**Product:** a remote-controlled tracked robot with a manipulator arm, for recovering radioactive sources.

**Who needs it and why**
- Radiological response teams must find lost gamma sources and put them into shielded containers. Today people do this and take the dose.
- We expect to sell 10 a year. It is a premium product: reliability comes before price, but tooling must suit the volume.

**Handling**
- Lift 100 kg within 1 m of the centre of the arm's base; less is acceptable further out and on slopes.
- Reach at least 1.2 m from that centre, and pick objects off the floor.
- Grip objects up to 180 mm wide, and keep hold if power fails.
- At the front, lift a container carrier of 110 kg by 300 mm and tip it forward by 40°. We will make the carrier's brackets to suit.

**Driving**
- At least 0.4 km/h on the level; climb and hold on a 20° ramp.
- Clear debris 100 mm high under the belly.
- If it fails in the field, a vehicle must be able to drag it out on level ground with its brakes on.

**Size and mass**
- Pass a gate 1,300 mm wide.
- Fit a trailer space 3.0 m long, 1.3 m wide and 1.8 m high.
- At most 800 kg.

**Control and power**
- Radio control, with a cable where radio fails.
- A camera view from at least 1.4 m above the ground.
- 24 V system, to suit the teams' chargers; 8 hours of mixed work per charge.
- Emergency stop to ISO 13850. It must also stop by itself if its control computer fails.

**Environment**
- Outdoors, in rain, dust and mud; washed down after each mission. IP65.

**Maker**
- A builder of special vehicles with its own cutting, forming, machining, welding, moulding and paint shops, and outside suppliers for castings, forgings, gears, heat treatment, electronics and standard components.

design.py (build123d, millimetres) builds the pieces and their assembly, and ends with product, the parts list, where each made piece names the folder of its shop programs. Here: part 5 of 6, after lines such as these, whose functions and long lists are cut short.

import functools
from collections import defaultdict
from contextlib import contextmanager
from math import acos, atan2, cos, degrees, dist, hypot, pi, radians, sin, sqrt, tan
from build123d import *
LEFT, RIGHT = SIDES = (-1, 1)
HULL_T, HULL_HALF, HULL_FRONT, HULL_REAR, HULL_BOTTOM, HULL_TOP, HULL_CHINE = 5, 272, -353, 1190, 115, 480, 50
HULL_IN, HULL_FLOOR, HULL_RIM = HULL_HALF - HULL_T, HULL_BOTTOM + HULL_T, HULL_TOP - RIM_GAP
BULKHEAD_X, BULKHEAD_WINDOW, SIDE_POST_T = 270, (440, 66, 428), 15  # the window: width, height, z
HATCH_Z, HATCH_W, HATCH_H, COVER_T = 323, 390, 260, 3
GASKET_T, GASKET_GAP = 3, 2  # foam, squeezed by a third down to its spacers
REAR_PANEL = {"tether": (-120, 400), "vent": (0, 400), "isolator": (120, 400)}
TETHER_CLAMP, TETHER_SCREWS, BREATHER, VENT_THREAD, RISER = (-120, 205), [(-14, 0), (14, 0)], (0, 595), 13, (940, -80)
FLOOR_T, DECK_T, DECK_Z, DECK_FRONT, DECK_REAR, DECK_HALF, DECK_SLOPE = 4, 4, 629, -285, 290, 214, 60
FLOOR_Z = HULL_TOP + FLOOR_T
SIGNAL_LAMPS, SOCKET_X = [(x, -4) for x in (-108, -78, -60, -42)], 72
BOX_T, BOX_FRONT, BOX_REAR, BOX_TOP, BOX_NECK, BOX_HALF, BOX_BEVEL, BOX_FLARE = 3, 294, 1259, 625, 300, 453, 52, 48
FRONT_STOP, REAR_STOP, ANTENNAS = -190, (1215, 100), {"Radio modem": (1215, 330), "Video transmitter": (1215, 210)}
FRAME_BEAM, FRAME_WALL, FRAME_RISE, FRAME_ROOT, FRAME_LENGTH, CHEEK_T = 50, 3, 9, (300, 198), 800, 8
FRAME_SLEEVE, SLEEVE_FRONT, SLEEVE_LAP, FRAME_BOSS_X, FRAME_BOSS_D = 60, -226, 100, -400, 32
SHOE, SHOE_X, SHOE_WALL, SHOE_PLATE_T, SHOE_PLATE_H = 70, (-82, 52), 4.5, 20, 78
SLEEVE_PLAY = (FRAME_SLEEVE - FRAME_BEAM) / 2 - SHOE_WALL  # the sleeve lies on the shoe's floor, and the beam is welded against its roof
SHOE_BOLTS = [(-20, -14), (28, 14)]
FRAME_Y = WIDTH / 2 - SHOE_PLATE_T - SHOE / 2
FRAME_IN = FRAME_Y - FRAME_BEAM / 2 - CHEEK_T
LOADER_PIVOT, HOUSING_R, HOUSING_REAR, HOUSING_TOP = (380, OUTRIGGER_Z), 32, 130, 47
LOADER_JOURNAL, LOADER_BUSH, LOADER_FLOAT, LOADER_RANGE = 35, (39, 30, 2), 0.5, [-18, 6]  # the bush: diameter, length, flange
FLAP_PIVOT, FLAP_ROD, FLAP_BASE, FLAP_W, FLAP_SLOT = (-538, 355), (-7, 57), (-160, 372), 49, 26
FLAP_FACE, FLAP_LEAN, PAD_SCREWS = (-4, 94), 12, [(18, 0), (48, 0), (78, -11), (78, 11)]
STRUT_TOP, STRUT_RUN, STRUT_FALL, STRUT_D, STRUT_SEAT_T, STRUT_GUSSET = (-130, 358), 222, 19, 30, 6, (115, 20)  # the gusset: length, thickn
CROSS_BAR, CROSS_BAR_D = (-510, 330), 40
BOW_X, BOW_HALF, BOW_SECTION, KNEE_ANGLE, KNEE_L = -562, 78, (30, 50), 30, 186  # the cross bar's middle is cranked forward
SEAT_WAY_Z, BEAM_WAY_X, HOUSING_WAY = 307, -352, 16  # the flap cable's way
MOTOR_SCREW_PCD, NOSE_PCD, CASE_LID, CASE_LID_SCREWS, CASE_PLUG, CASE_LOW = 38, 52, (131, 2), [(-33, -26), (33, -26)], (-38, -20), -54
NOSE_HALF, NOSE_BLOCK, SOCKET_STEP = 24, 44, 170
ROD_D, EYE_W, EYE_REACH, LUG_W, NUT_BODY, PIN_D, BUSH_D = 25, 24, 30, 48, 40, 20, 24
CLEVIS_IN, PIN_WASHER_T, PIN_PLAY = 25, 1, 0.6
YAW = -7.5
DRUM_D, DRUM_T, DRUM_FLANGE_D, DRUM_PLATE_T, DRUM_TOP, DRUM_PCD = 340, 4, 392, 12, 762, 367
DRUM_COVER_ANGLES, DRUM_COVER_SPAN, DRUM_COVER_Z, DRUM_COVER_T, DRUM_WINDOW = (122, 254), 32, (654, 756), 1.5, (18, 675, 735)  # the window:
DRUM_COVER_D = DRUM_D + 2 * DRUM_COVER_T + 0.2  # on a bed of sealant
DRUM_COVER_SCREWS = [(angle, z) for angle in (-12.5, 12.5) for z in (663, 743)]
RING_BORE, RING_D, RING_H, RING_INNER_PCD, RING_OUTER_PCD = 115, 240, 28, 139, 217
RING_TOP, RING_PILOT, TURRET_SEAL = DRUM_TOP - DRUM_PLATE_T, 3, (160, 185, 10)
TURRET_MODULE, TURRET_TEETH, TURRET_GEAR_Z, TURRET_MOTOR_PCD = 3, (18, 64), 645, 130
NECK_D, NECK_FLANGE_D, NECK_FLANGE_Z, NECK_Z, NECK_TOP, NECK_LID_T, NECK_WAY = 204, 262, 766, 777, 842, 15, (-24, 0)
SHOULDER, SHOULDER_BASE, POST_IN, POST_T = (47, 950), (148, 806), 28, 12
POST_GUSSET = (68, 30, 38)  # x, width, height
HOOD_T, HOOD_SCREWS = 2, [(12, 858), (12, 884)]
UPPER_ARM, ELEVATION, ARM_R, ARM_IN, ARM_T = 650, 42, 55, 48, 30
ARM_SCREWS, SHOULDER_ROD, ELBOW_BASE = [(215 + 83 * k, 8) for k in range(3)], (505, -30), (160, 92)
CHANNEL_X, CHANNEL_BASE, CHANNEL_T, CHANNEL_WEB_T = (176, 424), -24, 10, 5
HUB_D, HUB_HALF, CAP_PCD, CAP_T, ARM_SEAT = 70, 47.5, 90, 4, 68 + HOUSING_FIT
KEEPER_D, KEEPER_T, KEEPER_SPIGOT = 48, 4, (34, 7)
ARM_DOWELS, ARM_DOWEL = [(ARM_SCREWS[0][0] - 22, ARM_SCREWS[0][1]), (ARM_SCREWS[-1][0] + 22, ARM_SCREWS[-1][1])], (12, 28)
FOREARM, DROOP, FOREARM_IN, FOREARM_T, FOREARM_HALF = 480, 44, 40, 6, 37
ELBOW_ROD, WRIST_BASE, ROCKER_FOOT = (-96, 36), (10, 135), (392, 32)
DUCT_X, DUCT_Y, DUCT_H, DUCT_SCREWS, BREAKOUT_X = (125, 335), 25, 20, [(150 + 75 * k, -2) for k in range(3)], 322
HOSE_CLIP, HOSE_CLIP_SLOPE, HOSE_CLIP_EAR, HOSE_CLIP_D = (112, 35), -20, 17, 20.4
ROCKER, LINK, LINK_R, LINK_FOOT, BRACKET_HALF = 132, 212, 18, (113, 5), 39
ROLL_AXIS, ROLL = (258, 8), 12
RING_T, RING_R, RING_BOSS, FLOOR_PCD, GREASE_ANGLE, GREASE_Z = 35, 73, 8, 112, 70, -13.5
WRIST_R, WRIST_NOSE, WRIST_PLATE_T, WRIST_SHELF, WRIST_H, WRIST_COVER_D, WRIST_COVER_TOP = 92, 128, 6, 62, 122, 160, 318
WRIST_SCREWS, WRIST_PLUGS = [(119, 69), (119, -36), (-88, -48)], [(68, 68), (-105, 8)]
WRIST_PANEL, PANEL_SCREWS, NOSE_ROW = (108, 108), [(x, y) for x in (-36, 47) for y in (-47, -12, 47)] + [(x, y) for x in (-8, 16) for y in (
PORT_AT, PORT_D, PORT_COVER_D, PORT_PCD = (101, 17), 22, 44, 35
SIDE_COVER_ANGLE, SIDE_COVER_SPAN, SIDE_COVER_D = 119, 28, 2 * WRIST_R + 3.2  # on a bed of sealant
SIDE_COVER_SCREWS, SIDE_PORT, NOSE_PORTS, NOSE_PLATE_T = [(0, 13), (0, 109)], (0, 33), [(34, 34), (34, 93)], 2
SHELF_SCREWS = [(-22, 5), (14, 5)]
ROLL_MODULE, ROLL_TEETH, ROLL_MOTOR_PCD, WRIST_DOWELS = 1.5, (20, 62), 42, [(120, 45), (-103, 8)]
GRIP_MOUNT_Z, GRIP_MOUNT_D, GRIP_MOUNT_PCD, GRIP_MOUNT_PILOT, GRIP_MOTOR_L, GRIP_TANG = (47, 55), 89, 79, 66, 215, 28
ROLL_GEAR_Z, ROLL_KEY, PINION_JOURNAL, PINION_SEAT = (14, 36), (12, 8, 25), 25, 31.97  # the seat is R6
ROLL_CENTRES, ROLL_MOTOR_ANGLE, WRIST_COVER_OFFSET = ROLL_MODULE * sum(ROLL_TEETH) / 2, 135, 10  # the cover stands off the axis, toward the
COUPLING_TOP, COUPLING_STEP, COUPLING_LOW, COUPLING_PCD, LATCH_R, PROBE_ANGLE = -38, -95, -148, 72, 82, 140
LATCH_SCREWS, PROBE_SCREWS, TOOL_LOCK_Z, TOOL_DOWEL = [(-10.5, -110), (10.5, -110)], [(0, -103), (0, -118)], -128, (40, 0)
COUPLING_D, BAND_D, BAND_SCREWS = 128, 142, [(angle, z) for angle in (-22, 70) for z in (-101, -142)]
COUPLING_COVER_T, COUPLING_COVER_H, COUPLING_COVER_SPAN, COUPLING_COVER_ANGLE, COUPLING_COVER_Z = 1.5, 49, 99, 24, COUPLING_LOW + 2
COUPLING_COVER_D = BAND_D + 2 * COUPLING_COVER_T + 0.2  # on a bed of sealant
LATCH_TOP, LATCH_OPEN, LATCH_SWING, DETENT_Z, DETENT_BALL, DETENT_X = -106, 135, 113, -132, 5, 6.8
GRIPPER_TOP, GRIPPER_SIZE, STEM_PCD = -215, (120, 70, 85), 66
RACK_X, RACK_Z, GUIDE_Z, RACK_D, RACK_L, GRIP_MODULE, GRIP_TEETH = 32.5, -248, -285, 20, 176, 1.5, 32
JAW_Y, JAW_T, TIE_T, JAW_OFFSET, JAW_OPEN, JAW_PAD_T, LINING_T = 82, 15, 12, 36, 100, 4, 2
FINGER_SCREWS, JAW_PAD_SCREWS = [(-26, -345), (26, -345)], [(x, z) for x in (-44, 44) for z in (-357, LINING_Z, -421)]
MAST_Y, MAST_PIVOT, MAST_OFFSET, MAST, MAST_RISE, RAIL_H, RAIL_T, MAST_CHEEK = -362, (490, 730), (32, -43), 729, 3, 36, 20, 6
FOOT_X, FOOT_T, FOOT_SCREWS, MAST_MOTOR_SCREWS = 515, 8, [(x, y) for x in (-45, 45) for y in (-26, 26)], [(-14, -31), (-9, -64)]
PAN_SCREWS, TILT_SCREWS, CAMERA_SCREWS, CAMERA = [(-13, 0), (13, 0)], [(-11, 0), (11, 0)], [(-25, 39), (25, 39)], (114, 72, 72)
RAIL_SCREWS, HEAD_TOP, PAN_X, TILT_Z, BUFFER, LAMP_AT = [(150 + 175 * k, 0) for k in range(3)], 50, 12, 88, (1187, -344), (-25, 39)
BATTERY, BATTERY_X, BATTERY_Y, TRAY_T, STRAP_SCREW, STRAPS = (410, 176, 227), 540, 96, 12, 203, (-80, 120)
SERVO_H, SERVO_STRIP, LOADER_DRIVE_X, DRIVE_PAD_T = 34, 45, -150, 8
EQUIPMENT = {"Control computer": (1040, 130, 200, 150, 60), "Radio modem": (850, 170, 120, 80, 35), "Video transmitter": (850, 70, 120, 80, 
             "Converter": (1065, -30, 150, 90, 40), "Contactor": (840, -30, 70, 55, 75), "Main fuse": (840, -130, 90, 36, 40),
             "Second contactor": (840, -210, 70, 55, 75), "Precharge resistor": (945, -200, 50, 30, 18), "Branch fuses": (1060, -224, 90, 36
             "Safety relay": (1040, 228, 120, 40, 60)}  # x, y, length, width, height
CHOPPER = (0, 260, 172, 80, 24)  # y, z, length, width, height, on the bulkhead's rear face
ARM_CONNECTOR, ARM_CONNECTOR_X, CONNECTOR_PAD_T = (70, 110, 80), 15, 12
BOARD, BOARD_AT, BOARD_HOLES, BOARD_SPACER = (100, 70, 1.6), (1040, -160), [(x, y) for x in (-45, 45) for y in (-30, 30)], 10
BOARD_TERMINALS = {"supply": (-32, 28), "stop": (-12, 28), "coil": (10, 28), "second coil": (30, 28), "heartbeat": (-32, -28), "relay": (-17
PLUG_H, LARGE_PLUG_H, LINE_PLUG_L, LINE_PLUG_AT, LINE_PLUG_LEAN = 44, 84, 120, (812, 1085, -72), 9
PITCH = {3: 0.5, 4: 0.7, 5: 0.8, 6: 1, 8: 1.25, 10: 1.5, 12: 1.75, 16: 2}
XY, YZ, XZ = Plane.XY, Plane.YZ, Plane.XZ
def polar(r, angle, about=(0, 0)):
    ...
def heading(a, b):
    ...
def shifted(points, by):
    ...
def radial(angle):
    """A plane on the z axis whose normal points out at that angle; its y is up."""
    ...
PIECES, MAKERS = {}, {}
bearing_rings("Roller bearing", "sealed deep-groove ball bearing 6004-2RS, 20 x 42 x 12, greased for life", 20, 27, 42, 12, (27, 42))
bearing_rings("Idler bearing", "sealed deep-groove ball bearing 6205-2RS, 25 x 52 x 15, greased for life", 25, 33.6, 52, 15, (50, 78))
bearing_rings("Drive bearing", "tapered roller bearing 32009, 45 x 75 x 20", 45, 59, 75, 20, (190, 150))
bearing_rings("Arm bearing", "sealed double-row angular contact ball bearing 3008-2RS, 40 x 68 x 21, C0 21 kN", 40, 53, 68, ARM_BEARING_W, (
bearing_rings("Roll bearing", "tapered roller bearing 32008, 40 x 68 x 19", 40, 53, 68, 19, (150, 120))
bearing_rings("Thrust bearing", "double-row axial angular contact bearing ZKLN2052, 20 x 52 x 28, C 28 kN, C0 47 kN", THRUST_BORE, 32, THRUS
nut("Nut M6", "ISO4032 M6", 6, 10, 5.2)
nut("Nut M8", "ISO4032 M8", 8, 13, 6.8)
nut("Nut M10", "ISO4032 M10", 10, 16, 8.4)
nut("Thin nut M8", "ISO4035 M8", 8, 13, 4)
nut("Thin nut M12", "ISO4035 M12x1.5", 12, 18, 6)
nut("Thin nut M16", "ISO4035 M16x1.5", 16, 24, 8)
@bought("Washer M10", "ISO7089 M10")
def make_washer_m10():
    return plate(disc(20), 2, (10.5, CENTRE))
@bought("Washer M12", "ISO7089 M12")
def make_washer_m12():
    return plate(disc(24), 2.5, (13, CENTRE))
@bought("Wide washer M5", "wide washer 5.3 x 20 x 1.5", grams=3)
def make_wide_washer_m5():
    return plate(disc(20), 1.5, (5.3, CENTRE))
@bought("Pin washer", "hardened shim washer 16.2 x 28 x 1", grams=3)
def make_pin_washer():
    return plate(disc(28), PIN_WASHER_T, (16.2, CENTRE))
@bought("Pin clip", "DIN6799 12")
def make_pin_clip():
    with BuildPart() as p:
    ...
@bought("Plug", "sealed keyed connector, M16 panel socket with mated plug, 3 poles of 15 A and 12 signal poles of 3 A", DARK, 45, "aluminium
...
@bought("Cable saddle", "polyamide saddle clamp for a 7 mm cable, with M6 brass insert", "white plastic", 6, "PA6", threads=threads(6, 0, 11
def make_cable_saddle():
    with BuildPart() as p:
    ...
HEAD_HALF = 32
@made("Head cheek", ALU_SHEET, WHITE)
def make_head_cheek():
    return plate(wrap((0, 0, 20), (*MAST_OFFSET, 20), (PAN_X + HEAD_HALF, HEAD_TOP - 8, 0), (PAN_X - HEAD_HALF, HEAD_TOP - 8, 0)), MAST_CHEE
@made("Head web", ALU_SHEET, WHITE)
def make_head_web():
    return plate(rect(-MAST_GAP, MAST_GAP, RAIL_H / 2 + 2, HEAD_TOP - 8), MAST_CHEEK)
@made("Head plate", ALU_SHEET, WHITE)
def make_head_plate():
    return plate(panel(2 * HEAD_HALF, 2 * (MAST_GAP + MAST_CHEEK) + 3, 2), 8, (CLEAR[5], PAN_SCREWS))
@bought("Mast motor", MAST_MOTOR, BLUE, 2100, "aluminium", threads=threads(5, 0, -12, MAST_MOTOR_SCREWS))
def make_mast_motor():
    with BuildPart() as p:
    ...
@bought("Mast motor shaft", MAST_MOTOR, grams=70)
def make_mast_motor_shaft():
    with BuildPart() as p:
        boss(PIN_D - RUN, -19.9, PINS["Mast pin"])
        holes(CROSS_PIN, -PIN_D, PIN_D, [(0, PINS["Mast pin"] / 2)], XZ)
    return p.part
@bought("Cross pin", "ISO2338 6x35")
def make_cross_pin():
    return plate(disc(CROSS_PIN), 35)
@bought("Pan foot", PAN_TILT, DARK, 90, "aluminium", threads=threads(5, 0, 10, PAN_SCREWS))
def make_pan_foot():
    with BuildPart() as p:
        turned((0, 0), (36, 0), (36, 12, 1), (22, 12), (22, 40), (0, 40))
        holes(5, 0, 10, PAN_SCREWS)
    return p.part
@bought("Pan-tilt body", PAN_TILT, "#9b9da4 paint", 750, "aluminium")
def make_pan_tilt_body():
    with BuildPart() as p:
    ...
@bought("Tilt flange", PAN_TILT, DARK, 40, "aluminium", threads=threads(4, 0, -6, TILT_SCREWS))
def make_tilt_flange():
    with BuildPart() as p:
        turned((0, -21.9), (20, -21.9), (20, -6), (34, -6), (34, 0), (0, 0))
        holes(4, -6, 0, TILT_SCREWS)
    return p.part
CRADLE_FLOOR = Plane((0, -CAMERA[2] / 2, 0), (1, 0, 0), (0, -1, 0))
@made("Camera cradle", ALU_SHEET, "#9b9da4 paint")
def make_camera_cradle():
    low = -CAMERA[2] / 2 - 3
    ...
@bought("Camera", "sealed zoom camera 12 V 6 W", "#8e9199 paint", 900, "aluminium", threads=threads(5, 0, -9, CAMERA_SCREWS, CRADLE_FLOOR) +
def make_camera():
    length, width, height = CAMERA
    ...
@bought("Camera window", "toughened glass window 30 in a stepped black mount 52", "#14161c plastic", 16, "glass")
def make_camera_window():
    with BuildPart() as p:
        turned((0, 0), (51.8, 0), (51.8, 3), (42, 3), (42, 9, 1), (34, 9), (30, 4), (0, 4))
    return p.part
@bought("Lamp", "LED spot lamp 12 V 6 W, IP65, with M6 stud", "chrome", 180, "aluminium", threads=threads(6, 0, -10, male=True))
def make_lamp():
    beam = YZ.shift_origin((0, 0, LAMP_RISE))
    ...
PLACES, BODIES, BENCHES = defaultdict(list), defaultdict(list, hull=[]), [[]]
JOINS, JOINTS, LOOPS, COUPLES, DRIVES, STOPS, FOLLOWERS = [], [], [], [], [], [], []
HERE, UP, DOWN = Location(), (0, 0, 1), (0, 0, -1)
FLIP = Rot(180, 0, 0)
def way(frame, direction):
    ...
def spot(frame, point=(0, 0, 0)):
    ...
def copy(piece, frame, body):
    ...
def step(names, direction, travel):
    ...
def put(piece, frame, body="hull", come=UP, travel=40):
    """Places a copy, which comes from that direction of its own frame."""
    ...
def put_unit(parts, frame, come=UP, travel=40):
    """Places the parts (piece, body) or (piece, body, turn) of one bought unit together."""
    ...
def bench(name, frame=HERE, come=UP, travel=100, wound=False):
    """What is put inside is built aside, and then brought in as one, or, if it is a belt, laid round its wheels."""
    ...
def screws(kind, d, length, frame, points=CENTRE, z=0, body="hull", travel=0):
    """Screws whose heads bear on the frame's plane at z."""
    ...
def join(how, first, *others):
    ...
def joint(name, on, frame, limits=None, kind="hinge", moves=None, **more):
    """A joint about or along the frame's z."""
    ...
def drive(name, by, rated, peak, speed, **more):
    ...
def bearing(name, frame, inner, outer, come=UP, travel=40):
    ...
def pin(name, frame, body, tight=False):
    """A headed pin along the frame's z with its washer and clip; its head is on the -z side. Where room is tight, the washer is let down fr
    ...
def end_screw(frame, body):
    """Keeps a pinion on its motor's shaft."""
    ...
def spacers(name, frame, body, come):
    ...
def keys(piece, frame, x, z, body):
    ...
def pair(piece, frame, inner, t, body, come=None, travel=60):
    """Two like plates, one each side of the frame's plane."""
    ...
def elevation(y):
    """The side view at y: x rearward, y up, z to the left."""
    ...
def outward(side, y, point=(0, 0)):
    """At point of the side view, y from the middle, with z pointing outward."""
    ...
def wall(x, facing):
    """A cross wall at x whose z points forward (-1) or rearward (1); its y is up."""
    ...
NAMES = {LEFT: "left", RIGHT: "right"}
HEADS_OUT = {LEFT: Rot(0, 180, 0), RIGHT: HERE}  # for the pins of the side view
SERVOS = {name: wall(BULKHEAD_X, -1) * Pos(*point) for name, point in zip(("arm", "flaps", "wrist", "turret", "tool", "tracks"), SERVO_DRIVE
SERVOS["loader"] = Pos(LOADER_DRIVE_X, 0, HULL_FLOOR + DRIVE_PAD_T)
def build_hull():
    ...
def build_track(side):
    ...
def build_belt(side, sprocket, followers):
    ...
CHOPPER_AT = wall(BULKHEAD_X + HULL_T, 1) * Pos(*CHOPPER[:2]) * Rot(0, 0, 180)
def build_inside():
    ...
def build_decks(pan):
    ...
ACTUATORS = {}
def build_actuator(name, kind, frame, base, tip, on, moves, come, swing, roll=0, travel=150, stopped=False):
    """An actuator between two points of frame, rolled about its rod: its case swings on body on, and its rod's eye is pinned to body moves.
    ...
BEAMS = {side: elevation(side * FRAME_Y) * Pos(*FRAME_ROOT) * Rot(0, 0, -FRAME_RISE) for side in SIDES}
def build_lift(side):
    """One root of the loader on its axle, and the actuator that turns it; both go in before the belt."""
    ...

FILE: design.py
def build_loader(motors):
    bow = Pos(BOW_X, 0, CROSS_BAR[1]) * Rot(0, 0, 90)
    with bench("loader frame", BEAMS[LEFT], (-1, 0, 0), 900):
        middle_ = put("Cross bow", bow, "loader")
        for side, beam_at in BEAMS.items():
            middle, knee_at = elevation(side * FRAME_Y), bow * HEADS_OUT[side] * Pos(BOW_HALF, 0) * Rot(0, 0, -KNEE_ANGLE)
            knee = put("Cross knee", knee_at, "loader", (1, 0, 0))
            cap = put("Knee cap", knee_at * YZ.location * Pos(0, 0, KNEE_L), "loader")
            tube = put("Cross tube", Plane((CROSS_BAR[0], side * FRAME_IN, CROSS_BAR[1]), (-1, 0, 0), (0, -side, 0)).location, "loader", DOWN)
            with bench(f"{NAMES[side]} frame side", outward(side, 0), travel=30):
                beam, sleeve_ = put("Frame beam", beam_at, "loader"), put("Frame sleeve", beam_at * Pos(0, -SLEEVE_PLAY), "loader", (1, 0, 0), SLEEVE_LAP + 10)
                cheeks, posts = (pair(piece, middle, FRAME_BEAM / 2, CHEEK_T, "loader") for piece in ("Frame cheek", "Frame post"))
                seat_ = put("Strut seat", Pos(0, side * FRAME_Y) * wall(STRUT_TOP[0] - STRUT_SEAT_T, 1), "loader", (0, 1, 0), 110)
                foot = put("Strut foot", Pos(0, side * FRAME_Y) * wall(STRUT_FOOT[0], 1), "loader", (0, 1, 0))
                gusset = put("Strut gusset", middle * Pos(0, 0, -STRUT_GUSSET[1] / 2), "loader", (0, 1, 0))
                strut = put("Frame strut", Pos(STRUT_TOP[0], side * FRAME_Y, STRUT_TOP[1]) * Rot(0, 90 + STRUT_FALL, 0), "loader", way(Rot(0, -90 - STRUT_FALL, 0), UP), 80)
                join("weld", beam, sleeve_, *cheeks, *posts, seat_, put("Frame boss", beam_at * Pos(FRAME_BOSS_X, 0, FRAME_IN - FRAME_Y), "loader", travel=70))
                join("weld", foot, sleeve_, gusset, strut)
                join("weld", gusset, sleeve_)
                join("weld", strut, seat_)
            join("weld", knee, middle_, cap, tube)
            join("weld", tube, cheeks[side > 0])
    joint("loader", "hull", outward(RIGHT, 0, LOADER_PIVOT), LOADER_RANGE)  # right down, the cheeks' heels stand on the ground
    # Each actuator's lever runs from 72 to 116; the least torque, less the pins' friction, and the least speed stand for all
    # The right drive follows the left one's encoder; together they lift 130 kg at the flaps
    for motor in motors:
        drive("loader", motor, 750, 940, 6.9)
    for side, beam_at in BEAMS.items():
        name, middle, top = f"{NAMES[side]} flap", elevation(side * FRAME_Y), beam_at * Rot(-90, 0, 0)
        screws("Hex bolt", 10, 80, top, [(x, -z) for x, z in SHOE_BOLTS], SHOE / 2, "loader")
        step([copy("Nut M10", top * FLIP * Pos(*point, SHOE / 2), "loader") for point in SHOE_BOLTS], way(top, DOWN), 12)
        put("Tube grommet", top * Pos(BEAM_WAY_X, 0, FRAME_BEAM / 2 - FRAME_WALL), "loader", travel=8)
        put("Small grommet", Pos(0, side * FRAME_Y) * wall(STRUT_TOP[0], -1) * Pos(0, SEAT_WAY_Z), "loader", travel=12)
        pivot, tip = middle * Pos(*FLAP_PIVOT), shifted([FLAP_ROD], FLAP_PIVOT)[0]
        motor = build_actuator(name, "Short", middle * Rot(0, 180, 0), (-FLAP_BASE[0], FLAP_BASE[1]), (-tip[0], tip[1]), "loader", name, (0, 1, 0), [-4, 1], stopped=True)
        with bench(name, pivot, (-1, 0, 0), 100):
            join("press", put("Flap", pivot, name), *pair("Flap bush", pivot, FLAP_SLOT / 2, FLAP_BUSH, name, travel=20))
            face = pivot * FLAP_PAD_FACE.location
            put("Flap pad", face, name)
            screws("Button screw", 5, 16, face, PAD_SCREWS, 8, name)
        pin("Clevis pin", pivot * HEADS_OUT[side], "loader")
        joint(name, "loader", pivot, [-3, 45])
        for frame, piece, body in ((middle * Pos(*FLAP_BASE), "Clevis pin", "loader"), (middle * Pos(*tip), "Flap pin", name)):
            pin(piece, frame * HEADS_OUT[side], body, tight=body == "loader")
        drive(name, motor, 330, 410, 14)  # its lever runs from 33 to 57; the least torque, less the pins' friction, and the least speed stand for all


TURRET = Rot(0, 0, YAW + 180)  # x forward
ARM_PLANE = TURRET * Rot(90, 0, 0)
UPPER = ARM_PLANE * Pos(*SHOULDER) * Rot(0, 0, ELEVATION)
FORE = UPPER * Pos(UPPER_ARM, 0) * Rot(0, 0, -ELEVATION - DROOP)
BRACKET = FORE * Pos(FOREARM, 0) * Rot(0, 0, DROOP)
WRIST = BRACKET * ROLL_PLANE.location
TOOL = WRIST * Rot(0, 0, ROLL)
BREAKOUT = FORE * Pos(BREAKOUT_X, DUCT_Y, -FOREARM_IN - FOREARM_T - DUCT_H)
CLIP = FORE * Pos(*HOSE_CLIP, -FOREARM_IN - FOREARM_T) * Rot(0, 0, HOSE_CLIP_SLOPE) * FLIP
LINE_PLUG = ARM_PLANE * Pos(*LINE_PLUG_AT) * Rot(0, 0, -LINE_PLUG_LEAN) * Rot(90, 0, 0)


def within(frame, other, point):
    """A point of other, in frame's plane."""
    return tuple((frame.inverse() * other * Pos(*point)).position)[:2]


def build_turret(motor, pinion_):
    with bench("turret", travel=80):
        shell = put("Drum shell", Pos(0, 0, DRUM_SHELL_Z))
        join("weld", shell, put("Drum flange", Pos(0, 0, DECK_Z), come=DOWN), top := put("Drum top", Pos(0, 0, RING_TOP)))
        screws("Set screw", 8, 10, HERE, DRUM_PLUGS[1:], DRUM_TOP)
        put("Filler plug", Pos(*DRUM_PLUGS[0], DRUM_TOP), travel=12)
        put_unit([("Slewing outer ring", "hull"), ("Slewing inner ring", "turret", TURRET)], Pos(0, 0, RING_TOP - RING_H), DOWN, 130)
        screws("Countersunk screw", 8, 50, HERE, RING_OUTER_SCREWS, DRUM_TOP)
        step([copy("Nut M8", Pos(*point, RING_TOP - RING_H) * FLIP, "hull") for point in RING_OUTER_SCREWS], DOWN, 12)
        join("press", top, put("Turret seal", Pos(0, 0, DRUM_TOP - TURRET_SEAL[2]), travel=15))
        with bench("neck"):
            hub = put("Neck hub", TURRET, "turret")
            neck = put("Neck shell", TURRET * Pos(0, 0, NECK_Z) * Rot(0, 0, 180), "turret")
            lid = put("Neck lid", TURRET * Pos(0, 0, NECK_TOP - NECK_LID_T), "turret")
            lugs = pair("Neck lug", ARM_PLANE, CLEVIS_IN, CHEEK_T, "turret", (1, 0, 0))
            web = put("Post web", TURRET * Pos(0, 0, NECK_TOP) * wall(78, 1), "turret", (0, 1, 0))
            cheeks = pair("Post cheek", ARM_PLANE, POST_IN, POST_T, "turret")
            boss_ = put("Joint hub", ARM_PLANE * Pos(*SHOULDER), "turret", travel=100)
            join("weld", neck, hub, lid, *lugs)
            join("weld", hub, *lugs)
            for part in (lid, web, boss_):
                join("weld", part, *cheeks)
            for side, cheek in zip(SIDES, cheeks):
                gusset = ARM_PLANE * Pos(POST_GUSSET[0], NECK_TOP, side * (POST_IN + POST_T)) * Rot(0, -90 * side, 0) * Pos(0, 0, -CHEEK_T / 2)
                join("weld", put("Post gusset", gusset, "turret", (1, 0, 0)), cheek, lid)
        wheel = put("Turret gear", TURRET * Pos(0, 0, TURRET_GEAR_Z), "turret", DOWN, 110)
        screws("Cap screw", 8, 90, TURRET * FLIP, RING_INNER_SCREWS, -TURRET_GEAR_Z - 25, "turret")
    screws("Countersunk screw", 8, 25, HERE, DRUM_SCREWS, DRUM_SHELL_Z)
    for middle in DRUM_COVER_ANGLES:
        put("Drum cover", Rot(0, 0, middle + 180) * Pos(0, 0, DRUM_COVER_Z[0]), come=(-1, 0, 0))
        for angle, z in DRUM_COVER_SCREWS:
            screws("Button screw", 4, 6, radial(middle + angle).location, [(0, z)], DRUM_COVER_D / 2)
    join("press", put("Neck gland", TURRET * Pos(*NECK_WAY, NECK_TOP - NECK_LID_T), "turret", travel=20), lid)
    with bench("hood", ARM_PLANE, (-1, 0, 0), 120):
        join("weld", put("Hood band", ARM_PLANE, "turret"), *pair("Hood side", ARM_PLANE, POST_IN + POST_T, HOOD_T, "turret"))
    screws("Button screw", 5, 10, ARM_PLANE, HOOD_SCREWS, POST_IN + POST_T + HOOD_T, "turret")
    screws("Button screw", 5, 10, ARM_PLANE * FLIP, [(x, -y) for x, y in HOOD_SCREWS], POST_IN + POST_T + HOOD_T, "turret")
    joint("turret", "hull", HERE, [-135 - YAW, 135 - YAW])
    COUPLES.append({"follows": "turret motor", "drive": "turret", "ratio": -TURRET_TEETH[1] / TURRET_TEETH[0], "between": [pinion_, wheel]})
    drive("turret", motor, 600, 1100, 10)


OUTWARD = {RIGHT: HERE, LEFT: FLIP}  # in the arm's plane


def beam_bearing(frame, beam, body):
    """Seal, spacer and bearing of one end of a beam, fitted on the bench; the frame's z points outward."""
    seal = put("Arm seal", frame * Pos(0, 0, ARM_IN), "upper arm")
    put("Joint spacer", frame * Pos(0, 0, HUB_HALF), body)
    join("press", beam, seal, bearing("Arm bearing", frame * Pos(0, 0, ARM_BEARING_Z[0]), body, "upper arm")[1])


def pitch_joint(frame, body, sensor_side):
    """A shaft through body's hub, on which the upper arm turns in two sealed double-row bearings; these push the beams neither apart nor together."""
    shaft = put("Joint shaft", frame * OUTWARD[sensor_side], body, travel=170)
    put("Shaft keeper", keeper := frame * OUTWARD[-sensor_side] * Pos(0, 0, ARM_BEARING_Z[1]), body, travel=15)
    screws("Countersunk screw", 10, 30, keeper, z=KEEPER_T, body=body)
    for side, turn in OUTWARD.items():
        at, sensed = lambda z: frame * turn * Pos(0, 0, z), side == sensor_side
        face = at(ARM_IN + ARM_T)
        if sensed:
            join("glue", put("Magnet holder", at(0), body, travel=20), shaft, put("Sensor magnet", at(MAGNET_TOP - 3), body, travel=10))
        put("Sensor cap" if sensed else "Joint cap", face, "upper arm", travel=15)
        screws("Countersunk screw", 5, 16, face, CAP_SCREWS[1::2] if sensed else CAP_SCREWS, CAP_T, "upper arm")
        if sensed:
            put("Angle sensor", face * Pos(0, 0, CAP_T), "upper arm")
            screws("Cap screw", 5, 20, face, CAP_SCREWS[::2], CAP_T + 4, "upper arm")


def meeting(a, ra, b, rb):
    """Where two links from a and b meet, to the left of the line from a to b."""
    d = dist(a, b)
    return polar(ra, heading(a, b) + degrees(acos((ra * ra + d * d - rb * rb) / (2 * ra * d))), a)


KNUCKLE = meeting(ROCKER_FOOT, ROCKER, within(FORE, BRACKET, LINK_FOOT), LINK)  # where rod, rocker and link meet


def build_arm():
    with bench("upper arm", UPPER, (1, 0, 0), 130):
        web = put("Channel web", UPPER * Pos(0, CHANNEL_BASE + CHANNEL_WEB_T) * Rot(90, 0, 0), "upper arm")
        cheeks = pair("Channel cheek", UPPER, ARM_IN - CHANNEL_T, CHANNEL_T, "upper arm")
        join("weld", web, *cheeks)
        for side, cheek in zip(SIDES, cheeks):
            join("press", cheek, *[put("Arm dowel", UPPER * Pos(*point) * OUTWARD[side] * Pos(0, 0, ARM_IN - CHANNEL_T), "upper arm", travel=15) for point in ARM_DOWELS])
        for side in SIDES:
            with bench(f"{NAMES[side]} beam", UPPER, (0, 0, side), 40):
                beam = put(f"{NAMES[side].title()} arm beam", UPPER, "upper arm")
                for x, body in ((0, "turret"), (UPPER_ARM, "forearm")):
                    beam_bearing(UPPER * Pos(x, 0) * OUTWARD[side], beam, body)
        screws("Countersunk screw", 6, 40, UPPER, ARM_SCREWS, ARM_IN + ARM_T, "upper arm")
        screws("Countersunk screw", 6, 40, UPPER * FLIP, [(x, -y) for x, y in ARM_SCREWS], ARM_IN + ARM_T, "upper arm")
    pitch_joint(UPPER, "turret", RIGHT)
    joint("shoulder", "turret", UPPER, [-48, 18], moves="upper arm")
    motor = build_actuator("shoulder", "Long", ARM_PLANE, SHOULDER_BASE, within(ARM_PLANE, UPPER, SHOULDER_ROD), "turret", "upper arm", (1, 0, 0), [-49, 16], roll=180)
    pin("Clevis pin", ARM_PLANE * Pos(*SHOULDER_BASE), "turret")
    spacers("Arm spacer", UPPER * Pos(*SHOULDER_ROD), "upper arm", (0, -1, 0))
    pin("Arm pin", UPPER * Pos(*SHOULDER_ROD), "upper arm")
    drive("shoulder", motor, 2750, 3450, 4.6)  # its lever runs from 139 to 176; the least torque and speed stand for all

    with bench("forearm", FORE, (1, 0, 0), 260):
        hub = put("Joint hub", FORE, "forearm")
        fins = pair("Elbow fin", FORE, CLEVIS_IN, CHEEK_T, "forearm")
        top = put("Forearm top", FORE * Pos(0, FOREARM_HALF) * Rot(90, 0, 0), "forearm", (1, 0, 0))
        bottom = put("Forearm bottom", FORE * Pos(0, 4 - FOREARM_HALF) * Rot(90, 0, 0), "forearm")
        sides = pair("Forearm side", FORE, FOREARM_IN, FOREARM_T, "forearm")
        join("weld", hub, *fins, *sides)
        join("weld", top, *fins, *sides)
        join("weld", bottom, *sides)
        with bench("duct", FORE, DOWN, 40):
            put("Cable duct", FORE, "forearm")
            put("Breakout", BREAKOUT, "forearm")
            screws("Button screw", 5, 8, BREAKOUT * FLIP, z=1.5, body="forearm")
        screws("Button screw", 5, 8, FORE * FLIP, [(x, -y) for x, y in DUCT_SCREWS], FOREARM_IN + FOREARM_T + 1.5, "forearm")
        put("Hose clip", CLIP, "forearm")
        screws("Button screw", 5, 8, CLIP, [(0, HOSE_CLIP_EAR)], 2, "forearm")
    pitch_joint(UPPER * Pos(UPPER_ARM, 0), "forearm", LEFT)
    joint("elbow", "upper arm", FORE, [-45, 65], moves="forearm")
    motor = build_actuator("elbow", "Long", UPPER, ELBOW_BASE, within(UPPER, FORE, ELBOW_ROD), "upper arm", "forearm", (0, 1, 0), [-6, 1], roll=180)
    spacers("Channel spacer", UPPER * Pos(*ELBOW_BASE), "upper arm", (0, 1, 0))
    pin("Channel pin", UPPER * Pos(*ELBOW_BASE), "upper arm")
    spacers("Crank spacer", FORE * Pos(*ELBOW_ROD), "forearm", (-1, 0, 0))
    pin("Clevis pin", FORE * Pos(*ELBOW_ROD), "forearm")
    drive("elbow", motor, 1110, 1380, 8)  # its lever runs from 55 to 102; the least torque and speed stand for all


def build_wrist():
    with bench("wrist", FORE, (1, 0, 0), 120):
        bracket = put("Wrist bracket", BRACKET, "bracket")
        join("press", bracket, *pair("Short bush", BRACKET, CLEVIS_IN, SHORT_BUSH, "bracket", travel=20))
        rings = [bearing("Roll bearing", WRIST * Pos(0, 0, z), "tool", "bracket", come) for z, come in ((-RING_T, DOWN), (RING_BOSS - 19, UP))]
        join("press", bracket, *[ring[1] for ring in rings])
        screws("Cap screw", 8, 12, WRIST * radial(GREASE_ANGLE).location, [(0, GREASE_Z)], RING_R, "bracket")
        floor = put("Wrist floor", WRIST, "bracket")
        join("press", floor, *[put("Wrist dowel", WRIST * Pos(*point), "bracket", travel=20) for point in WRIST_DOWELS], put("Pinion bearing", WRIST * Pos(*ROLL_MOTOR_AT), "bracket", travel=20))
        screws("Countersunk screw", 6, 20, WRIST, FLOOR_SCREWS, WRIST_PLATE_T, "bracket")
        spindle = put("Roll spindle", TOOL, "tool", DOWN, 100)
        join("press", spindle, *[ring[0] for ring in rings], *keys("Roll key", TOOL, 15, RING_BOSS + 2, "tool"))
        wheel = put("Roll gear", TOOL, "tool", travel=50)
        put("Drive lock nut", TOOL * Pos(0, 0, ROLL_GEAR_Z[1]), "tool", travel=15)
        put("Grip shaft", TOOL, "grip pinion", travel=300)
        join("press", spindle, put("Grip seal", TOOL * Pos(0, 0, COUPLING_TOP - 10), "tool", DOWN, 200))
        with bench("grip drive", TOOL):
            put("Grip mount", TOOL, "tool")
            grip_motor = put_unit([("Grip motor", "tool"), ("Grip motor output", "grip pinion")], TOOL * Pos(0, 0, GRIP_MOUNT_Z[1]) * FLIP, DOWN)
            screws("Countersunk screw", 6, 16, TOOL * FLIP, GRIP_MOTOR_SCREWS, 1.5 - GRIP_MOUNT_Z[0], "tool")
        screws("Cap screw", 5, 16, TOOL, GRIP_MOUNT_SCREWS, GRIP_MOUNT_Z[1], "tool")
        shelf = WRIST * Pos(0, 0, MOTOR_SHELF)
        roll_at = shelf * Pos(*ROLL_MOTOR_AT) * Rot(0, 0, ROLL_MOTOR_ANGLE) * FLIP
        mesh = Rot(0, 0, 180 + 180 / ROLL_TEETH[0] + (ROLL - ROLL_MOTOR_ANGLE) * ROLL_TEETH[1] / ROLL_TEETH[0])
        with bench("wrist case", WRIST, travel=280):
            put("Wrist case", WRIST, "bracket")
            put("Side cover", WRIST * Pos(0, 0, WRIST_COVERS_Z) * Rot(0, 0, SIDE_COVER_ANGLE + 180), "bracket", (-1, 0, 0))
            screws("Button screw", 3, 6, WRIST * radial(SIDE_COVER_ANGLE).location, SIDE_COVER_SCREWS, SIDE_COVER_D / 2, "bracket")
            roll_motor = put_unit([("Roll motor", "bracket"), ("Roll motor shaft", "roll motor", mesh)], roll_at, DOWN, 120)
            screws("Cap screw", 4, 16, roll_at, ROLL_MOTOR_SCREWS, MOTOR_SHELF - WRIST_SHELF, "bracket")
            small = put("Roll pinion", roll_at * mesh * Pos(0, 0, MOTOR_SHELF - ROLL_GEAR_Z[1]), "roll motor")
            end_screw(roll_at * Pos(0, 0, MOTOR_SHELF - ROLL_GEAR_Z[0]), "roll motor")
        screws("Button screw", 5, 16, WRIST * FLIP, [(x, -y) for x, y in WRIST_SCREWS], 0, "bracket")
        put("Port cover", port := WRIST * Pos(*PORT_AT) * FLIP, "bracket")
        screws("Button screw", 3, 6, port, PORT_SCREWS, 1.5, "bracket")
        put("Wrist panel", WRIST * PANEL_FACE.location, "bracket")
        screws("Button screw", 3, 8, WRIST * PANEL_FACE.location, PANEL_SCREWS, 1.5, "bracket")
        screws("Button screw", 4, 8, WRIST * PANEL_FACE.location, SHELF_SCREWS, 1.5, "bracket")
        put("Nose plate", face := WRIST * YZ.offset(WRIST_NOSE).location, "bracket")
        screws("Button screw", 3, 8, face, NOSE_ROW, NOSE_PLATE_T, "bracket")
        with bench("wrist cover", WRIST, travel=210):
            lid = put("Wrist lid", WRIST * Pos(0, 0, WRIST_LID_Z), "bracket")
            cover = put("Wrist cover", WRIST * Pos(*WRIST_COVER_AT, WRIST_H) * Rot(0, 0, 40), "bracket")
            join("weld", cover, lid, put("Wrist cover top", WRIST * Pos(*WRIST_COVER_AT, WRIST_COVER_TOP - 2), "bracket"))
        screws("Countersunk screw", 5, 16, WRIST, WRIST_SCREWS, WRIST_H, "bracket")
        for point in WRIST_PLUGS:
            put("Large plug", WRIST * Pos(*point, WRIST_H), "bracket", travel=10)
    pin("Wrist pin", BRACKET, "forearm")
    joint("wrist", "forearm", BRACKET, [-85, 5], moves="bracket")

    link_foot = within(FORE, BRACKET, LINK_FOOT)
    for body, foot, length, slot, prong in (("link", link_foot, LINK, LINK_SLOT, LINK_BUSH), ("rocker", ROCKER_FOOT, ROCKER, ROCKER_SLOT, ROCKER_BUSH)):
        frame = FORE * Pos(*foot) * Rot(0, 0, heading(foot, KNUCKLE))
        with bench(body, FORE, (*polar(1, heading(foot, KNUCKLE)), 0), 110):
            join("press", put(f"Wrist {body}", frame, body), put("Lug bush", frame * Pos(0, 0, -LUG_W / 2), body, travel=55), *pair(f"{body.title()} bush", frame * Pos(length, 0), slot, prong, body, travel=15))
    spacers("Rocker spacer", FORE * Pos(*ROCKER_FOOT), "forearm", (*polar(1, 120), 0))
    pin("Wrist pin", FORE * Pos(*ROCKER_FOOT), "forearm")
    pin("Link pin", FORE * Pos(*link_foot), "bracket")
    joint("link", "bracket", FORE * Pos(*link_foot), [-3, 41])
    joint("rocker", "forearm", FORE * Pos(*ROCKER_FOOT), [-60, 6])
    LOOPS.append({"between": ["rocker", "link"], "at": spot(FORE, KNUCKLE), "axis": way(FORE, UP)})
    motor = build_actuator("wrist", "Short", FORE, WRIST_BASE, KNUCKLE, "forearm", "link", (0, 1, 0), [-6, 1])
    pin("Clevis pin", FORE * Pos(*WRIST_BASE), "forearm")
    pin("Clevis pin", FORE * Pos(*KNUCKLE), "link")
    drive("wrist", motor, 840, 1050, 6.3)  # its lever runs from 42 to 130; the least torque and speed stand for all

    put("Line connector", LINE_PLUG, "line connector")
    joint("line connector", "forearm", LINE_PLUG * Rot(-90, 0, 0), [-10, 10], slack=True)  # it dangles on its cable
    put("Roll seal", TOOL * Pos(0, 0, (COUPLING_TOP - RING_T) / 2), "tool", DOWN, 220)
    coupling = put("Tool coupling", TOOL, "tool", DOWN, 220)
    screws("Cap screw", 8, 30, TOOL * FLIP, COUPLING_SCREWS, 32 - COUPLING_TOP, "tool")
    join("press", coupling, put("Tool dowel", TOOL * Pos(*TOOL_DOWEL, COUPLING_LOW - 8), "tool", DOWN, 20))
    put("Coupling cover", TOOL * Pos(0, 0, COUPLING_COVER_Z) * Rot(0, 0, COUPLING_COVER_ANGLE + 180), "tool", (-1, 0, 0))
    for angle, z in BAND_SCREWS:
        screws("Button screw", 3, 6, TOOL * radial(angle).location, [(0, z)], COUPLING_COVER_D / 2, "tool")
    hinge, plunger = TOOL * Pos(0, LATCH_R, LATCH_TOP) * Rot(0, 0, LATCH_OPEN), TOOL * Pos(0, LATCH_R, DETENT_Z) * YZ.location
    with bench("latch", TOOL, (0, 1, 0), 40):
        put("Latch block", TOOL, "tool")
        lever = put("Latch lever", hinge, "latch", DOWN)
        _, ball = put_unit([("Latch plunger", "tool"), ("Latch ball", "latch ball", Pos(0, 0, DETENT_X))], plunger, travel=20)
    joint("latch", "tool", hinge, [0, LATCH_SWING], "screw", pitch=PITCH[10], holds_by=[ball, lever])
    joint("latch ball", "tool", plunger * Pos(0, 0, DETENT_X), [0, 1], "slide")
    FOLLOWERS.append({"joint": "latch ball", "between": [ball, lever], "toward": -1})
    screws("Cap screw", 5, 30, TOOL * radial(90).location, LATCH_SCREWS, LATCH_R + 10, "tool")
    put("Dose-rate probe", TOOL * Rot(0, 0, PROBE_ANGLE - 90), "tool", (0, 1, 0))
    screws("Cap screw", 5, 20, TOOL * radial(PROBE_ANGLE).location, PROBE_SCREWS, 84, "tool")
    joint("roll", "bracket", WRIST, [-180 - ROLL, 180 - ROLL], moves="tool")
    joint("roll motor", "bracket", WRIST * Pos(*ROLL_MOTOR_AT))
    COUPLES.append({"follows": "roll motor", "drive": "roll", "ratio": -ROLL_TEETH[1] / ROLL_TEETH[0], "between": [small, wheel]})
    drive("roll", roll_motor, 105, 150, 19)

    jaws = {"left jaw": TOOL, "right jaw": TOOL * Rot(0, 0, 180)}
    with bench("gripper", TOOL, DOWN, 110):
        body = put("Gripper body", TOOL, "tool")
        for x, z in both(JAW_RODS[0]) + both(JAW_RODS[1]):
            join("press", body, *pair("Short bush", TOOL * XZ.location * Pos(x, z), GRIPPER_SIZE[1] / 2 - SHORT_BUSH, SHORT_BUSH, "tool", travel=20))
        racks, guides = {}, {}
        for jaw, frame in jaws.items():
            racks[jaw], guides[jaw] = (put(piece, frame * Plane((RACK_X, JAW_Y, z), (-1, 0, 0), (0, -1, 0)).location, jaw, DOWN, 140) for piece, z in (("Jaw rack", RACK_Z), ("Jaw guide", GUIDE_Z)))
        pinion_ = put("Grip pinion", TOOL, "grip pinion", travel=70)
        put("Gripper stem", TOOL, "tool")
        screws("Cap screw", 6, 20, TOOL, STEM_SCREWS, GRIPPER_TOP + 8, "tool", travel=100)
        for jaw, frame in jaws.items():
            side_view = lambda y: frame * Pos(0, y, 0) * XZ.location
            outer = frame * Pos(0, JAW_Y + JAW_T, 0) * XZ.location * Rot(0, 180, 0)
            with bench(jaw, frame, (0, 1, 0), 60):
                put("Jaw finger", frame, jaw)
                join("glue", put("Jaw pad", side_view(FINGER_FACE), jaw), put("Jaw lining", side_view(FINGER_FACE - JAW_PAD_T), jaw))
                screws("Countersunk screw", 4, 10, side_view(FINGER_FACE), JAW_PAD_SCREWS, JAW_PAD_T, jaw)
                put("Jaw carrier", side_view(JAW_Y + JAW_T), jaw, DOWN)
                screws("Countersunk screw", 8, 25, outer, FINGER_SCREWS, 0, jaw)
            join("glue", put("Jaw stop", side_view(JAW_Y - RACK_L + JAW_STOP) * Pos(*JAW_RODS[1]), jaw), guides[jaw])
            put("Rod tie", side_view(JAW_Y - RACK_L), jaw)
            for x, z in JAW_RODS:
                put("Rod cap", outer * Pos(-x, z), jaw, travel=30)
                put("Rod cap", side_view(JAW_Y - RACK_L) * Pos(x, z, TIE_T), jaw, travel=30)
    screws("Set screw", 10, 45, TOOL * radial(-90).location, [(0, TOOL_LOCK_Z)], 67, "tool")
    shut = JAW_OFFSET - JAW_Y
    for jaw, name in zip(jaws, ("grip", "right jaw")):
        joint(name, "tool", jaws[jaw] * Pos(RACK_X, JAW_Y, RACK_Z) * Rot(-90, 0, 0), [shut, shut + JAW_OPEN], "slide", jaw)
    joint("grip pinion", "tool", TOOL)
    per_degree = radians(GRIP_MODULE * GRIP_TEETH / 2)
    COUPLES.append({"follows": "grip pinion", "drive": "grip", "ratio": 1 / per_degree, "between": [pinion_, racks["left jaw"]]})
    COUPLES.append({"follows": "right jaw", "drive": "grip pinion", "ratio": per_degree, "between": [racks["right jaw"], pinion_]})
    # On each rack; the current limit is the F05 flange's 125 Nm. The bushes' friction leaves 1625 N at each lining: these hold 1950 N, twice the payload, when dry (0.6), and 975 N when wet (0.3).
    drive("grip", grip_motor, 2600, 2600, 12)


MAST_ROOT = elevation(MAST_Y) * Pos(*MAST_PIVOT)
MAST_HEAD = MAST_ROOT * Pos(*polar(MAST, MAST_RISE))
PAN = MAST_HEAD * Pos(PAN_X, HEAD_TOP) * Rot(-90, 0, 0)
TILT = PAN * Pos(0, 32, TILT_Z) * Rot(-90, 0, 0) * Rot(0, 0, 180)

def build_mast():
    heads_out = Rot(0, 180, 0)
    foot_at = Pos(FOOT_X, MAST_Y, BOX_TOP)
    with bench("mast foot"):
        join("weld", put("Mast foot", foot_at), *pair("Foot cheek", MAST_ROOT, MAST_GAP, MAST_CHEEK, "hull", (0, 1, 0)))
    screws("Cap screw", 6, 20, foot_at, FOOT_SCREWS, FOOT_T)
    for piece, body, pivot in (("Lower rail", "lower rail", MAST_OFFSET), ("Upper rail", "upper rail", (0, 0))):
        frame = MAST_ROOT * Pos(*pivot) * Rot(0, 0, MAST_RISE)
        with bench(body, frame, (0, 1, 0), 100):
            rail_ = put(piece, frame * Pos(0, 0, -RAIL_T / 2), body)
            join("press", rail_, *[put("Rail bush", frame * Pos(x, 0, -RAIL_T / 2), body) for x in ((0, MAST) if body == "lower rail" else (MAST,))])
            step([copy("Cable saddle", frame * Pos(*point, -RAIL_T / 2) * FLIP, body) for point in RAIL_SCREWS], way(frame, DOWN), 15)
            screws("Button screw", 6, 30, frame, RAIL_SCREWS, RAIL_T / 2, body)
    pin("Mast pin", MAST_ROOT * Pos(*MAST_OFFSET) * heads_out, "hull")
    for point in MAST_MOTOR_SCREWS:
        put("Foot spacer", MAST_ROOT * Pos(*point, -MAST_GAP), come=(-1, 0, 0))
    motor = put_unit([("Mast motor", "hull"), ("Mast motor shaft", "upper rail", Rot(0, 0, MAST_RISE))], MAST_ROOT * Pos(0, 0, -MAST_GAP - MAST_CHEEK), DOWN)
    screws("Cap screw", 5, 40, MAST_ROOT, MAST_MOTOR_SCREWS, MAST_GAP + MAST_CHEEK)
    join("press", put("Cross pin", frame * Pos(0, -17.5) * Rot(-90, 0, 0), "upper rail"), rail_, motor[1])
    with bench("camera head", travel=120):
        join("weld", put("Head plate", PAN * Pos(0, 0, -8), "head"), *pair("Head cheek", MAST_HEAD, MAST_GAP, MAST_CHEEK, "head", (0, -1, 0)),
             put("Head web", MAST_HEAD * Pos(PAN_X - HEAD_HALF, 0) * Rot(0, 90, 0), "head", DOWN))
        unit = put_unit([("Pan foot", "head"), ("Pan-tilt body", "pan"), ("Tilt flange", "tilt", PAN.inverse() * TILT)], PAN)
        screws("Cap screw", 5, 16, PAN * FLIP, PAN_SCREWS, 8, "head")
        put("Camera cradle", TILT, "tilt")
        screws("Countersunk screw", 4, 8, TILT, TILT_SCREWS, 3, "tilt")
        camera = put("Camera", TILT, "tilt", (0, 1, 0))
        screws("Cap screw", 5, 10, TILT * CRADLE_FLOOR.location, CAMERA_SCREWS, 3, "tilt")
        join("glue", camera, put("Camera window", TILT * Pos(CAMERA[0] / 2 - 8, 0, 3 + CAMERA[1] / 2) * Rot(0, 90, 0), "tilt"))
        put("Lamp", TILT * Pos(LAMP_AT[0], CAMERA[2] / 2, LAMP_AT[1]) * Rot(-90, 0, 0), "tilt")
    for pivot in MAST_PIVOTS:
        pin("Mast pin", MAST_HEAD * Pos(*pivot) * heads_out, "head")
    stowed, raised = -3.5, 72  # stowed, the lower rail lies over its buffer
    joint("mast", "hull", MAST_ROOT, [stowed, raised], moves="upper rail")
    joint("lower rail", "hull", MAST_ROOT * Pos(*MAST_OFFSET), [stowed, raised])
    joint("head", "upper rail", MAST_HEAD, [-raised, -stowed])
    LOOPS.append({"between": ["lower rail", "head"], "at": spot(MAST_HEAD, MAST_OFFSET), "axis": way(MAST_HEAD, UP)})
    joint("pan", "head", PAN, [-150, 150])
    joint("tilt", "pan", TILT, [-60, 60])
    drive("mast", motor, 60, 90, 12)
    drive("pan", unit[:2], 4, 6, 40)
    drive("tilt", unit[1:], 4, 6, 40)


@functools.cache
def build():
    pan = build_hull()
    wheels = {side: build_track(side) for side in SIDES}
    lift_motors = [build_lift(side) for side in SIDES]
    build_inside()
    turret_drive = build_decks(pan)
    for side in SIDES:
        build_belt(side, *wheels[side])
    build_loader(lift_motors)
    build_turret(*turret_drive)
    build_arm()
    build_wrist()
    build_mast()

def copies(piece):
    return [frame * MAKERS[piece]() for frame in PLACES[piece]]


# ---------------------------------------------------------------- cables
RED, SHEATH, PALE_SHEATH, HOSE = "red plastic", "black rubber", "white plastic", "#b9bdc2 plastic"


def on(body, frame, *points):
    return [(body, Vector(spot(frame, point))) for point in points]


def hull(*points):
    return on("hull", HERE, *points)


def cable(d, finish, *stretches, ease=0):
    """A cable past these corners; each is rounded over ease, or five diameters. Round a corner that is on no body it hangs free, and takes up a joint's swing."""
    corners, through, ease = [corner for stretch in stretches for corner in stretch], [], ease or 5 * d
    legs = [(b - a).length for (_, a), (_, b) in zip(corners, corners[1:])]
    room = [leg if k in (0, len(legs) - 1) else leg / 2 for k, leg in enumerate(legs)]
    cuts = [0, *(min(ease, a, b) for a, b in zip(room, room[1:])), 0]
    for (body, a), (other, b), leg, first, last in zip(corners, corners[1:], legs, cuts, cuts[1:]):
        heading_ = (b - a) / leg
        marks = [(body, first), (other, leg - last)] if leg - first - last > 2 else [(body, first if first * last else leg * bool(first))]
        through += [[name, [round(v, 2) for v in a + heading_ * s], [round(v, 4) for v in heading_]] for name, s in marks if name]
    return {"d": d, "finish": finish, "through": through}


def servo(name, across, strip_):
    """A terminal of that drive, on its supply (1) or motor (-1) strip, and the way out from it."""
    return on("hull", SERVOS[name], *[(across, strip_ * SERVO_STRIP, SERVO_H + z) for z in (0, 44)])


def terminal(unit, along, rise=40):
    x, y, _, width, height = EQUIPMENT[unit]
    return hull(*[(x + along, y + 10 - width / 2, FLOOR_Z + height + 8 + z) for z in (0, rise)])


def board(name, along=0):
    x, y = shifted([BOARD_TERMINALS[name]], BOARD_AT)[0]
    return hull(*[(x + along, y, FLOOR_Z + BOARD_SPACER + BOARD[2] + z) for z in (0, 75)])


def pole(side, outer, rise=80, along=0):
    """The head of a battery's terminal bolt; the right outer one is the terminal fuse."""
    x, y = POLES[outer]
    return hull(*[(BATTERY_X + x + along, side * (BATTERY_Y + y), HULL_FLOOR + POLE_TOP + z) for z in (TERMINAL_FUSE_H if outer and side == RIGHT else 5.2, rise)])


def window(y, z=438):
    """Rearward through the bulkhead."""
    return hull((BULKHEAD_X - 78, y, z), (BULKHEAD_X + 60, y, z))


def riser(dx, dy, low=400, high=590):
    """Up through the floor of the rear box."""
    return hull(*[(RISER[0] + dx, RISER[1] + dy, z) for z in (low, high)])


def inside_rear(name, dy=0, depth=40):
    y, z = REAR_PANEL[name]
    return hull((HULL_REAR - depth, y + dy, z), (HULL_REAR - depth - 70, y + dy, z))


def socket(frame, depth, reach=40, across=0):
    """Behind a part that stands in a wall."""
    return on("hull", frame, (across, 0, -depth), (across, 0, -depth - reach))


def arm_feed(y, z=30):
    """Into the base of the arm's connector, from behind."""
    return hull(*[(ARM_CONNECTOR_X + ARM_CONNECTOR[0] / 2 + x, y, HULL_FLOOR + CONNECTOR_PAD_T + z) for x in (50, 0)])


def case_plug(name, reach=28):
    return on(f"{name} actuator", ACTUATORS[name], (SOCKET_STEP + PLUG_H, *CASE_PLUG), (SOCKET_STEP + PLUG_H + reach, *CASE_PLUG))


def power():
    """Single cores of 25 mm2, and the thin leads of the logic supply and the data links."""
    chain = ["tracks", "turret", "flaps", "loader", "arm", "wrist", "tool"]
    yield cable(9, RED, pole(LEFT, False, 45), pole(RIGHT, False, 45)[::-1])
    yield cable(9, RED, pole(RIGHT, True, 55), inside_rear("isolator", 5)[::-1])
    yield cable(9, RED, inside_rear("isolator", -5), riser(6, 6, high=580), terminal("Main fuse", 20, 58)[::-1])
    yield cable(9, RED, terminal("Main fuse", -20, 75), terminal("Contactor", -15)[::-1])
    yield cable(9, RED, terminal("Contactor", 15, 44), terminal("Second contactor", 15, 44)[::-1])
    yield cable(9, RED, terminal("Second contactor", -15, 42), hull((700, -225, 560), (560, -205, 449)), window(-205, 449)[::-1], servo("tracks", 35, 1)[::-1])
    yield cable(9, SHEATH, pole(LEFT, True, 89, -3), window(-190, 449)[:1], servo("tracks", 20, 1)[::-1])
    for a, b in zip(chain, chain[1:]):
        for d, finish, leaves, enters in ((9, RED, -5, 35), (9, SHEATH, -20, 20), (5, HOSE, -45, 48), (6, PALE_SHEATH, -34, 8)):
            past = hull((ARM_CONNECTOR_X, 160 + leaves, 275 if b == "loader" else 235)) * ("loader" in (a, b))  # beside the arm's connector
            yield cable(d, finish, servo(a, leaves, 1), past, servo(b, enters, 1)[::-1])
    for finish, leaves, across in ((RED, -5, 15), (SHEATH, -20, 30)):
        yield cable(5, finish, servo("tool", leaves, 1), hull((BULKHEAD_X - 78, -across, 420)), on("hull", CHOPPER_AT, *[(across, y, CHOPPER[4] + 4) for y in (-160, 3 - CHOPPER[3] / 2)]))
    yield cable(5, HOSE, terminal("Control computer", -50), hull((760, 0, 592), (600, -175, 410)), window(-175, 410)[::-1], servo("tracks", 48, 1)[::-1])
    yield cable(4, RED, terminal("Main fuse", 0, 60), terminal("Converter", -38, 60)[::-1])
    yield cable(4, SHEATH, pole(LEFT, True, 40, 6), riser(-10, -8, high=565), terminal("Converter", -30, 33)[::-1])
    yield cable(5, SHEATH, terminal("Converter", 20, 50), terminal("Branch fuses", 24, 50)[::-1])
    for along, end in ((17, terminal("Control computer", 50)), (-4, terminal("Radio modem", 28, 55)), (3, terminal("Video transmitter", 28, 55)), (10, board("supply"))):
        yield cable(5, SHEATH, terminal("Branch fuses", along, 58), end[::-1])
    yield cable(5, SHEATH, terminal("Branch fuses", -11, 66), hull((700, 60, 560)), window(80, 430)[::-1], hull((150, 85, 260)), arm_feed(42))
    yield cable(5, HOSE, terminal("Control computer", -58, 36), hull((700, 100, 570)), window(95, 430)[::-1], hull((150, 100, 260)), arm_feed(42, 45))
    for unit, (x, y) in ANTENNAS.items():
        yield cable(5, SHEATH, terminal(unit, 14, 62), hull((x - 60, y, 590 - 30)), socket(Pos(x, y, BOX_TOP), 14, 50)[::-1])
    for side in SIDES:
        yield cable(6, HOSE, hull(*[(BATTERY_X + 180, side * 30, HULL_FLOOR + BATTERY[2] + z) for z in (0, 45)]), socket(wall(HULL_REAR, 1) * Pos(*REAR_PANEL["vent"]), VENT_THREAD, 70, 3 * side)[::-1])
    for along, end in ((-30, terminal("Radio modem", 0, 70)), (-15, terminal("Video transmitter", 0, 70)), (15, board("heartbeat"))):
        yield cable(5, HOSE, terminal("Control computer", along, 50), end[::-1])
    yield cable(7, SHEATH, inside_rear("tether", depth=HULL_T), riser(-8, 8, high=595), terminal("Control computer", 0, 43)[::-1])
    yield cable(11, SHEATH, on("hull", wall(HULL_REAR, 1) * Pos(*REAR_PANEL["tether"]), (0, 0, PLUG_H), (0, 0, 106), (0, -88, 106), (0, -130, 13), (0, -290, 13)), hull((1480, -200, 6), (1800, -420, 6), (2050, -720, 6)), ease=200)
    for k, (x, y) in enumerate(SIGNAL_LAMPS):
        lane = -120 - 4 * k
        yield cable(3, PALE_SHEATH, on("hull", SIGNAL_FACE.location, (x, y, GASKET_GAP - 9), (x, y, -70)), hull((120, lane, 445)), window(lane, 445)[1:], hull((700, lane, 570)), board("lamps", 10 * k - 15)[::-1])
    charge = [on("hull", SIGNAL_FACE.location, (SOCKET_X + dx, 0, GASKET_GAP + COVER_T - 25), (SOCKET_X + dx, 0, -80)) for dx in (-10, 10)]
    yield cable(6, RED, charge[0], window(-100, 430), hull((700, -100, 580)), terminal("Main fuse", -9, 48)[::-1])
    yield cable(6, SHEATH, charge[1], window(-151, 420)[:1], pole(LEFT, True, 61, 2)[::-1])


def stop_circuit():
    """Two channels from the buttons to the safety relay, and its contacts' leads to the board, the drives, the brakes and the precharge resistor."""
    relay = functools.partial(terminal, "Safety relay")
    for side in SIDES:
        rear, lane = Pos(*REAR_STOP, BOX_TOP) * Rot(0, 0, 90 + 90 * side), 3 * side
        yield cable(4, SHEATH, relay(30 + lane, 36), hull((1175, 190 + lane, 588), (1180, 150, 535 + lane)), socket(rear * Rot(0, 0, 90), 40, 48, 6)[::-1])
        yield cable(4, SHEATH, socket(STOP_FACE.location, 40, 60, 5 * side), hull((0, 150 + lane, 440)), window(165 + lane, 440), hull((600, 215 + lane, 470), (760, 238 + lane, 575), (1165, 238 + lane, 575), (1190, 150, 542 + lane)), socket(rear, 40, 40, 6)[::-1])
    yield cable(6, SHEATH, relay(21, 50), board("stop")[::-1])
    yield cable(4, SHEATH, relay(15, 46), board("relay")[::-1])
    yield cable(4, HOSE, relay(9, 30), terminal("Control computer", 40, 34)[::-1])
    for name, unit in (("coil", "Contactor"), ("second coil", "Second contactor")):
        yield cable(5, SHEATH, board(name), hull((900, -120, 605)), terminal(unit, 0, 38)[::-1])
    yield cable(4, HOSE, terminal("Second contactor", -19, 30), terminal("Contactor", -7, 30)[::-1])
    yield cable(4, HOSE, terminal("Contactor", 7, 34), relay(3, 48)[::-1])
    yield cable(3, RED, terminal("Second contactor", 7, 36), relay(-3, 54)[::-1])
    yield cable(3, RED, relay(-9, 42), terminal("Precharge resistor", 8, 85)[::-1])
    yield cable(3, RED, terminal("Precharge resistor", -8, 85), terminal("Second contactor", -7, 28)[::-1])
    yield cable(5, RED, terminal("Main fuse", 9, 66), relay(-15, 46)[::-1])
    yield cable(6, PALE_SHEATH, relay(-27, 50), hull((760, 20, 598), (600, -186, 424)), window(-186, 424)[::-1], servo("tracks", 8, 1)[::-1])
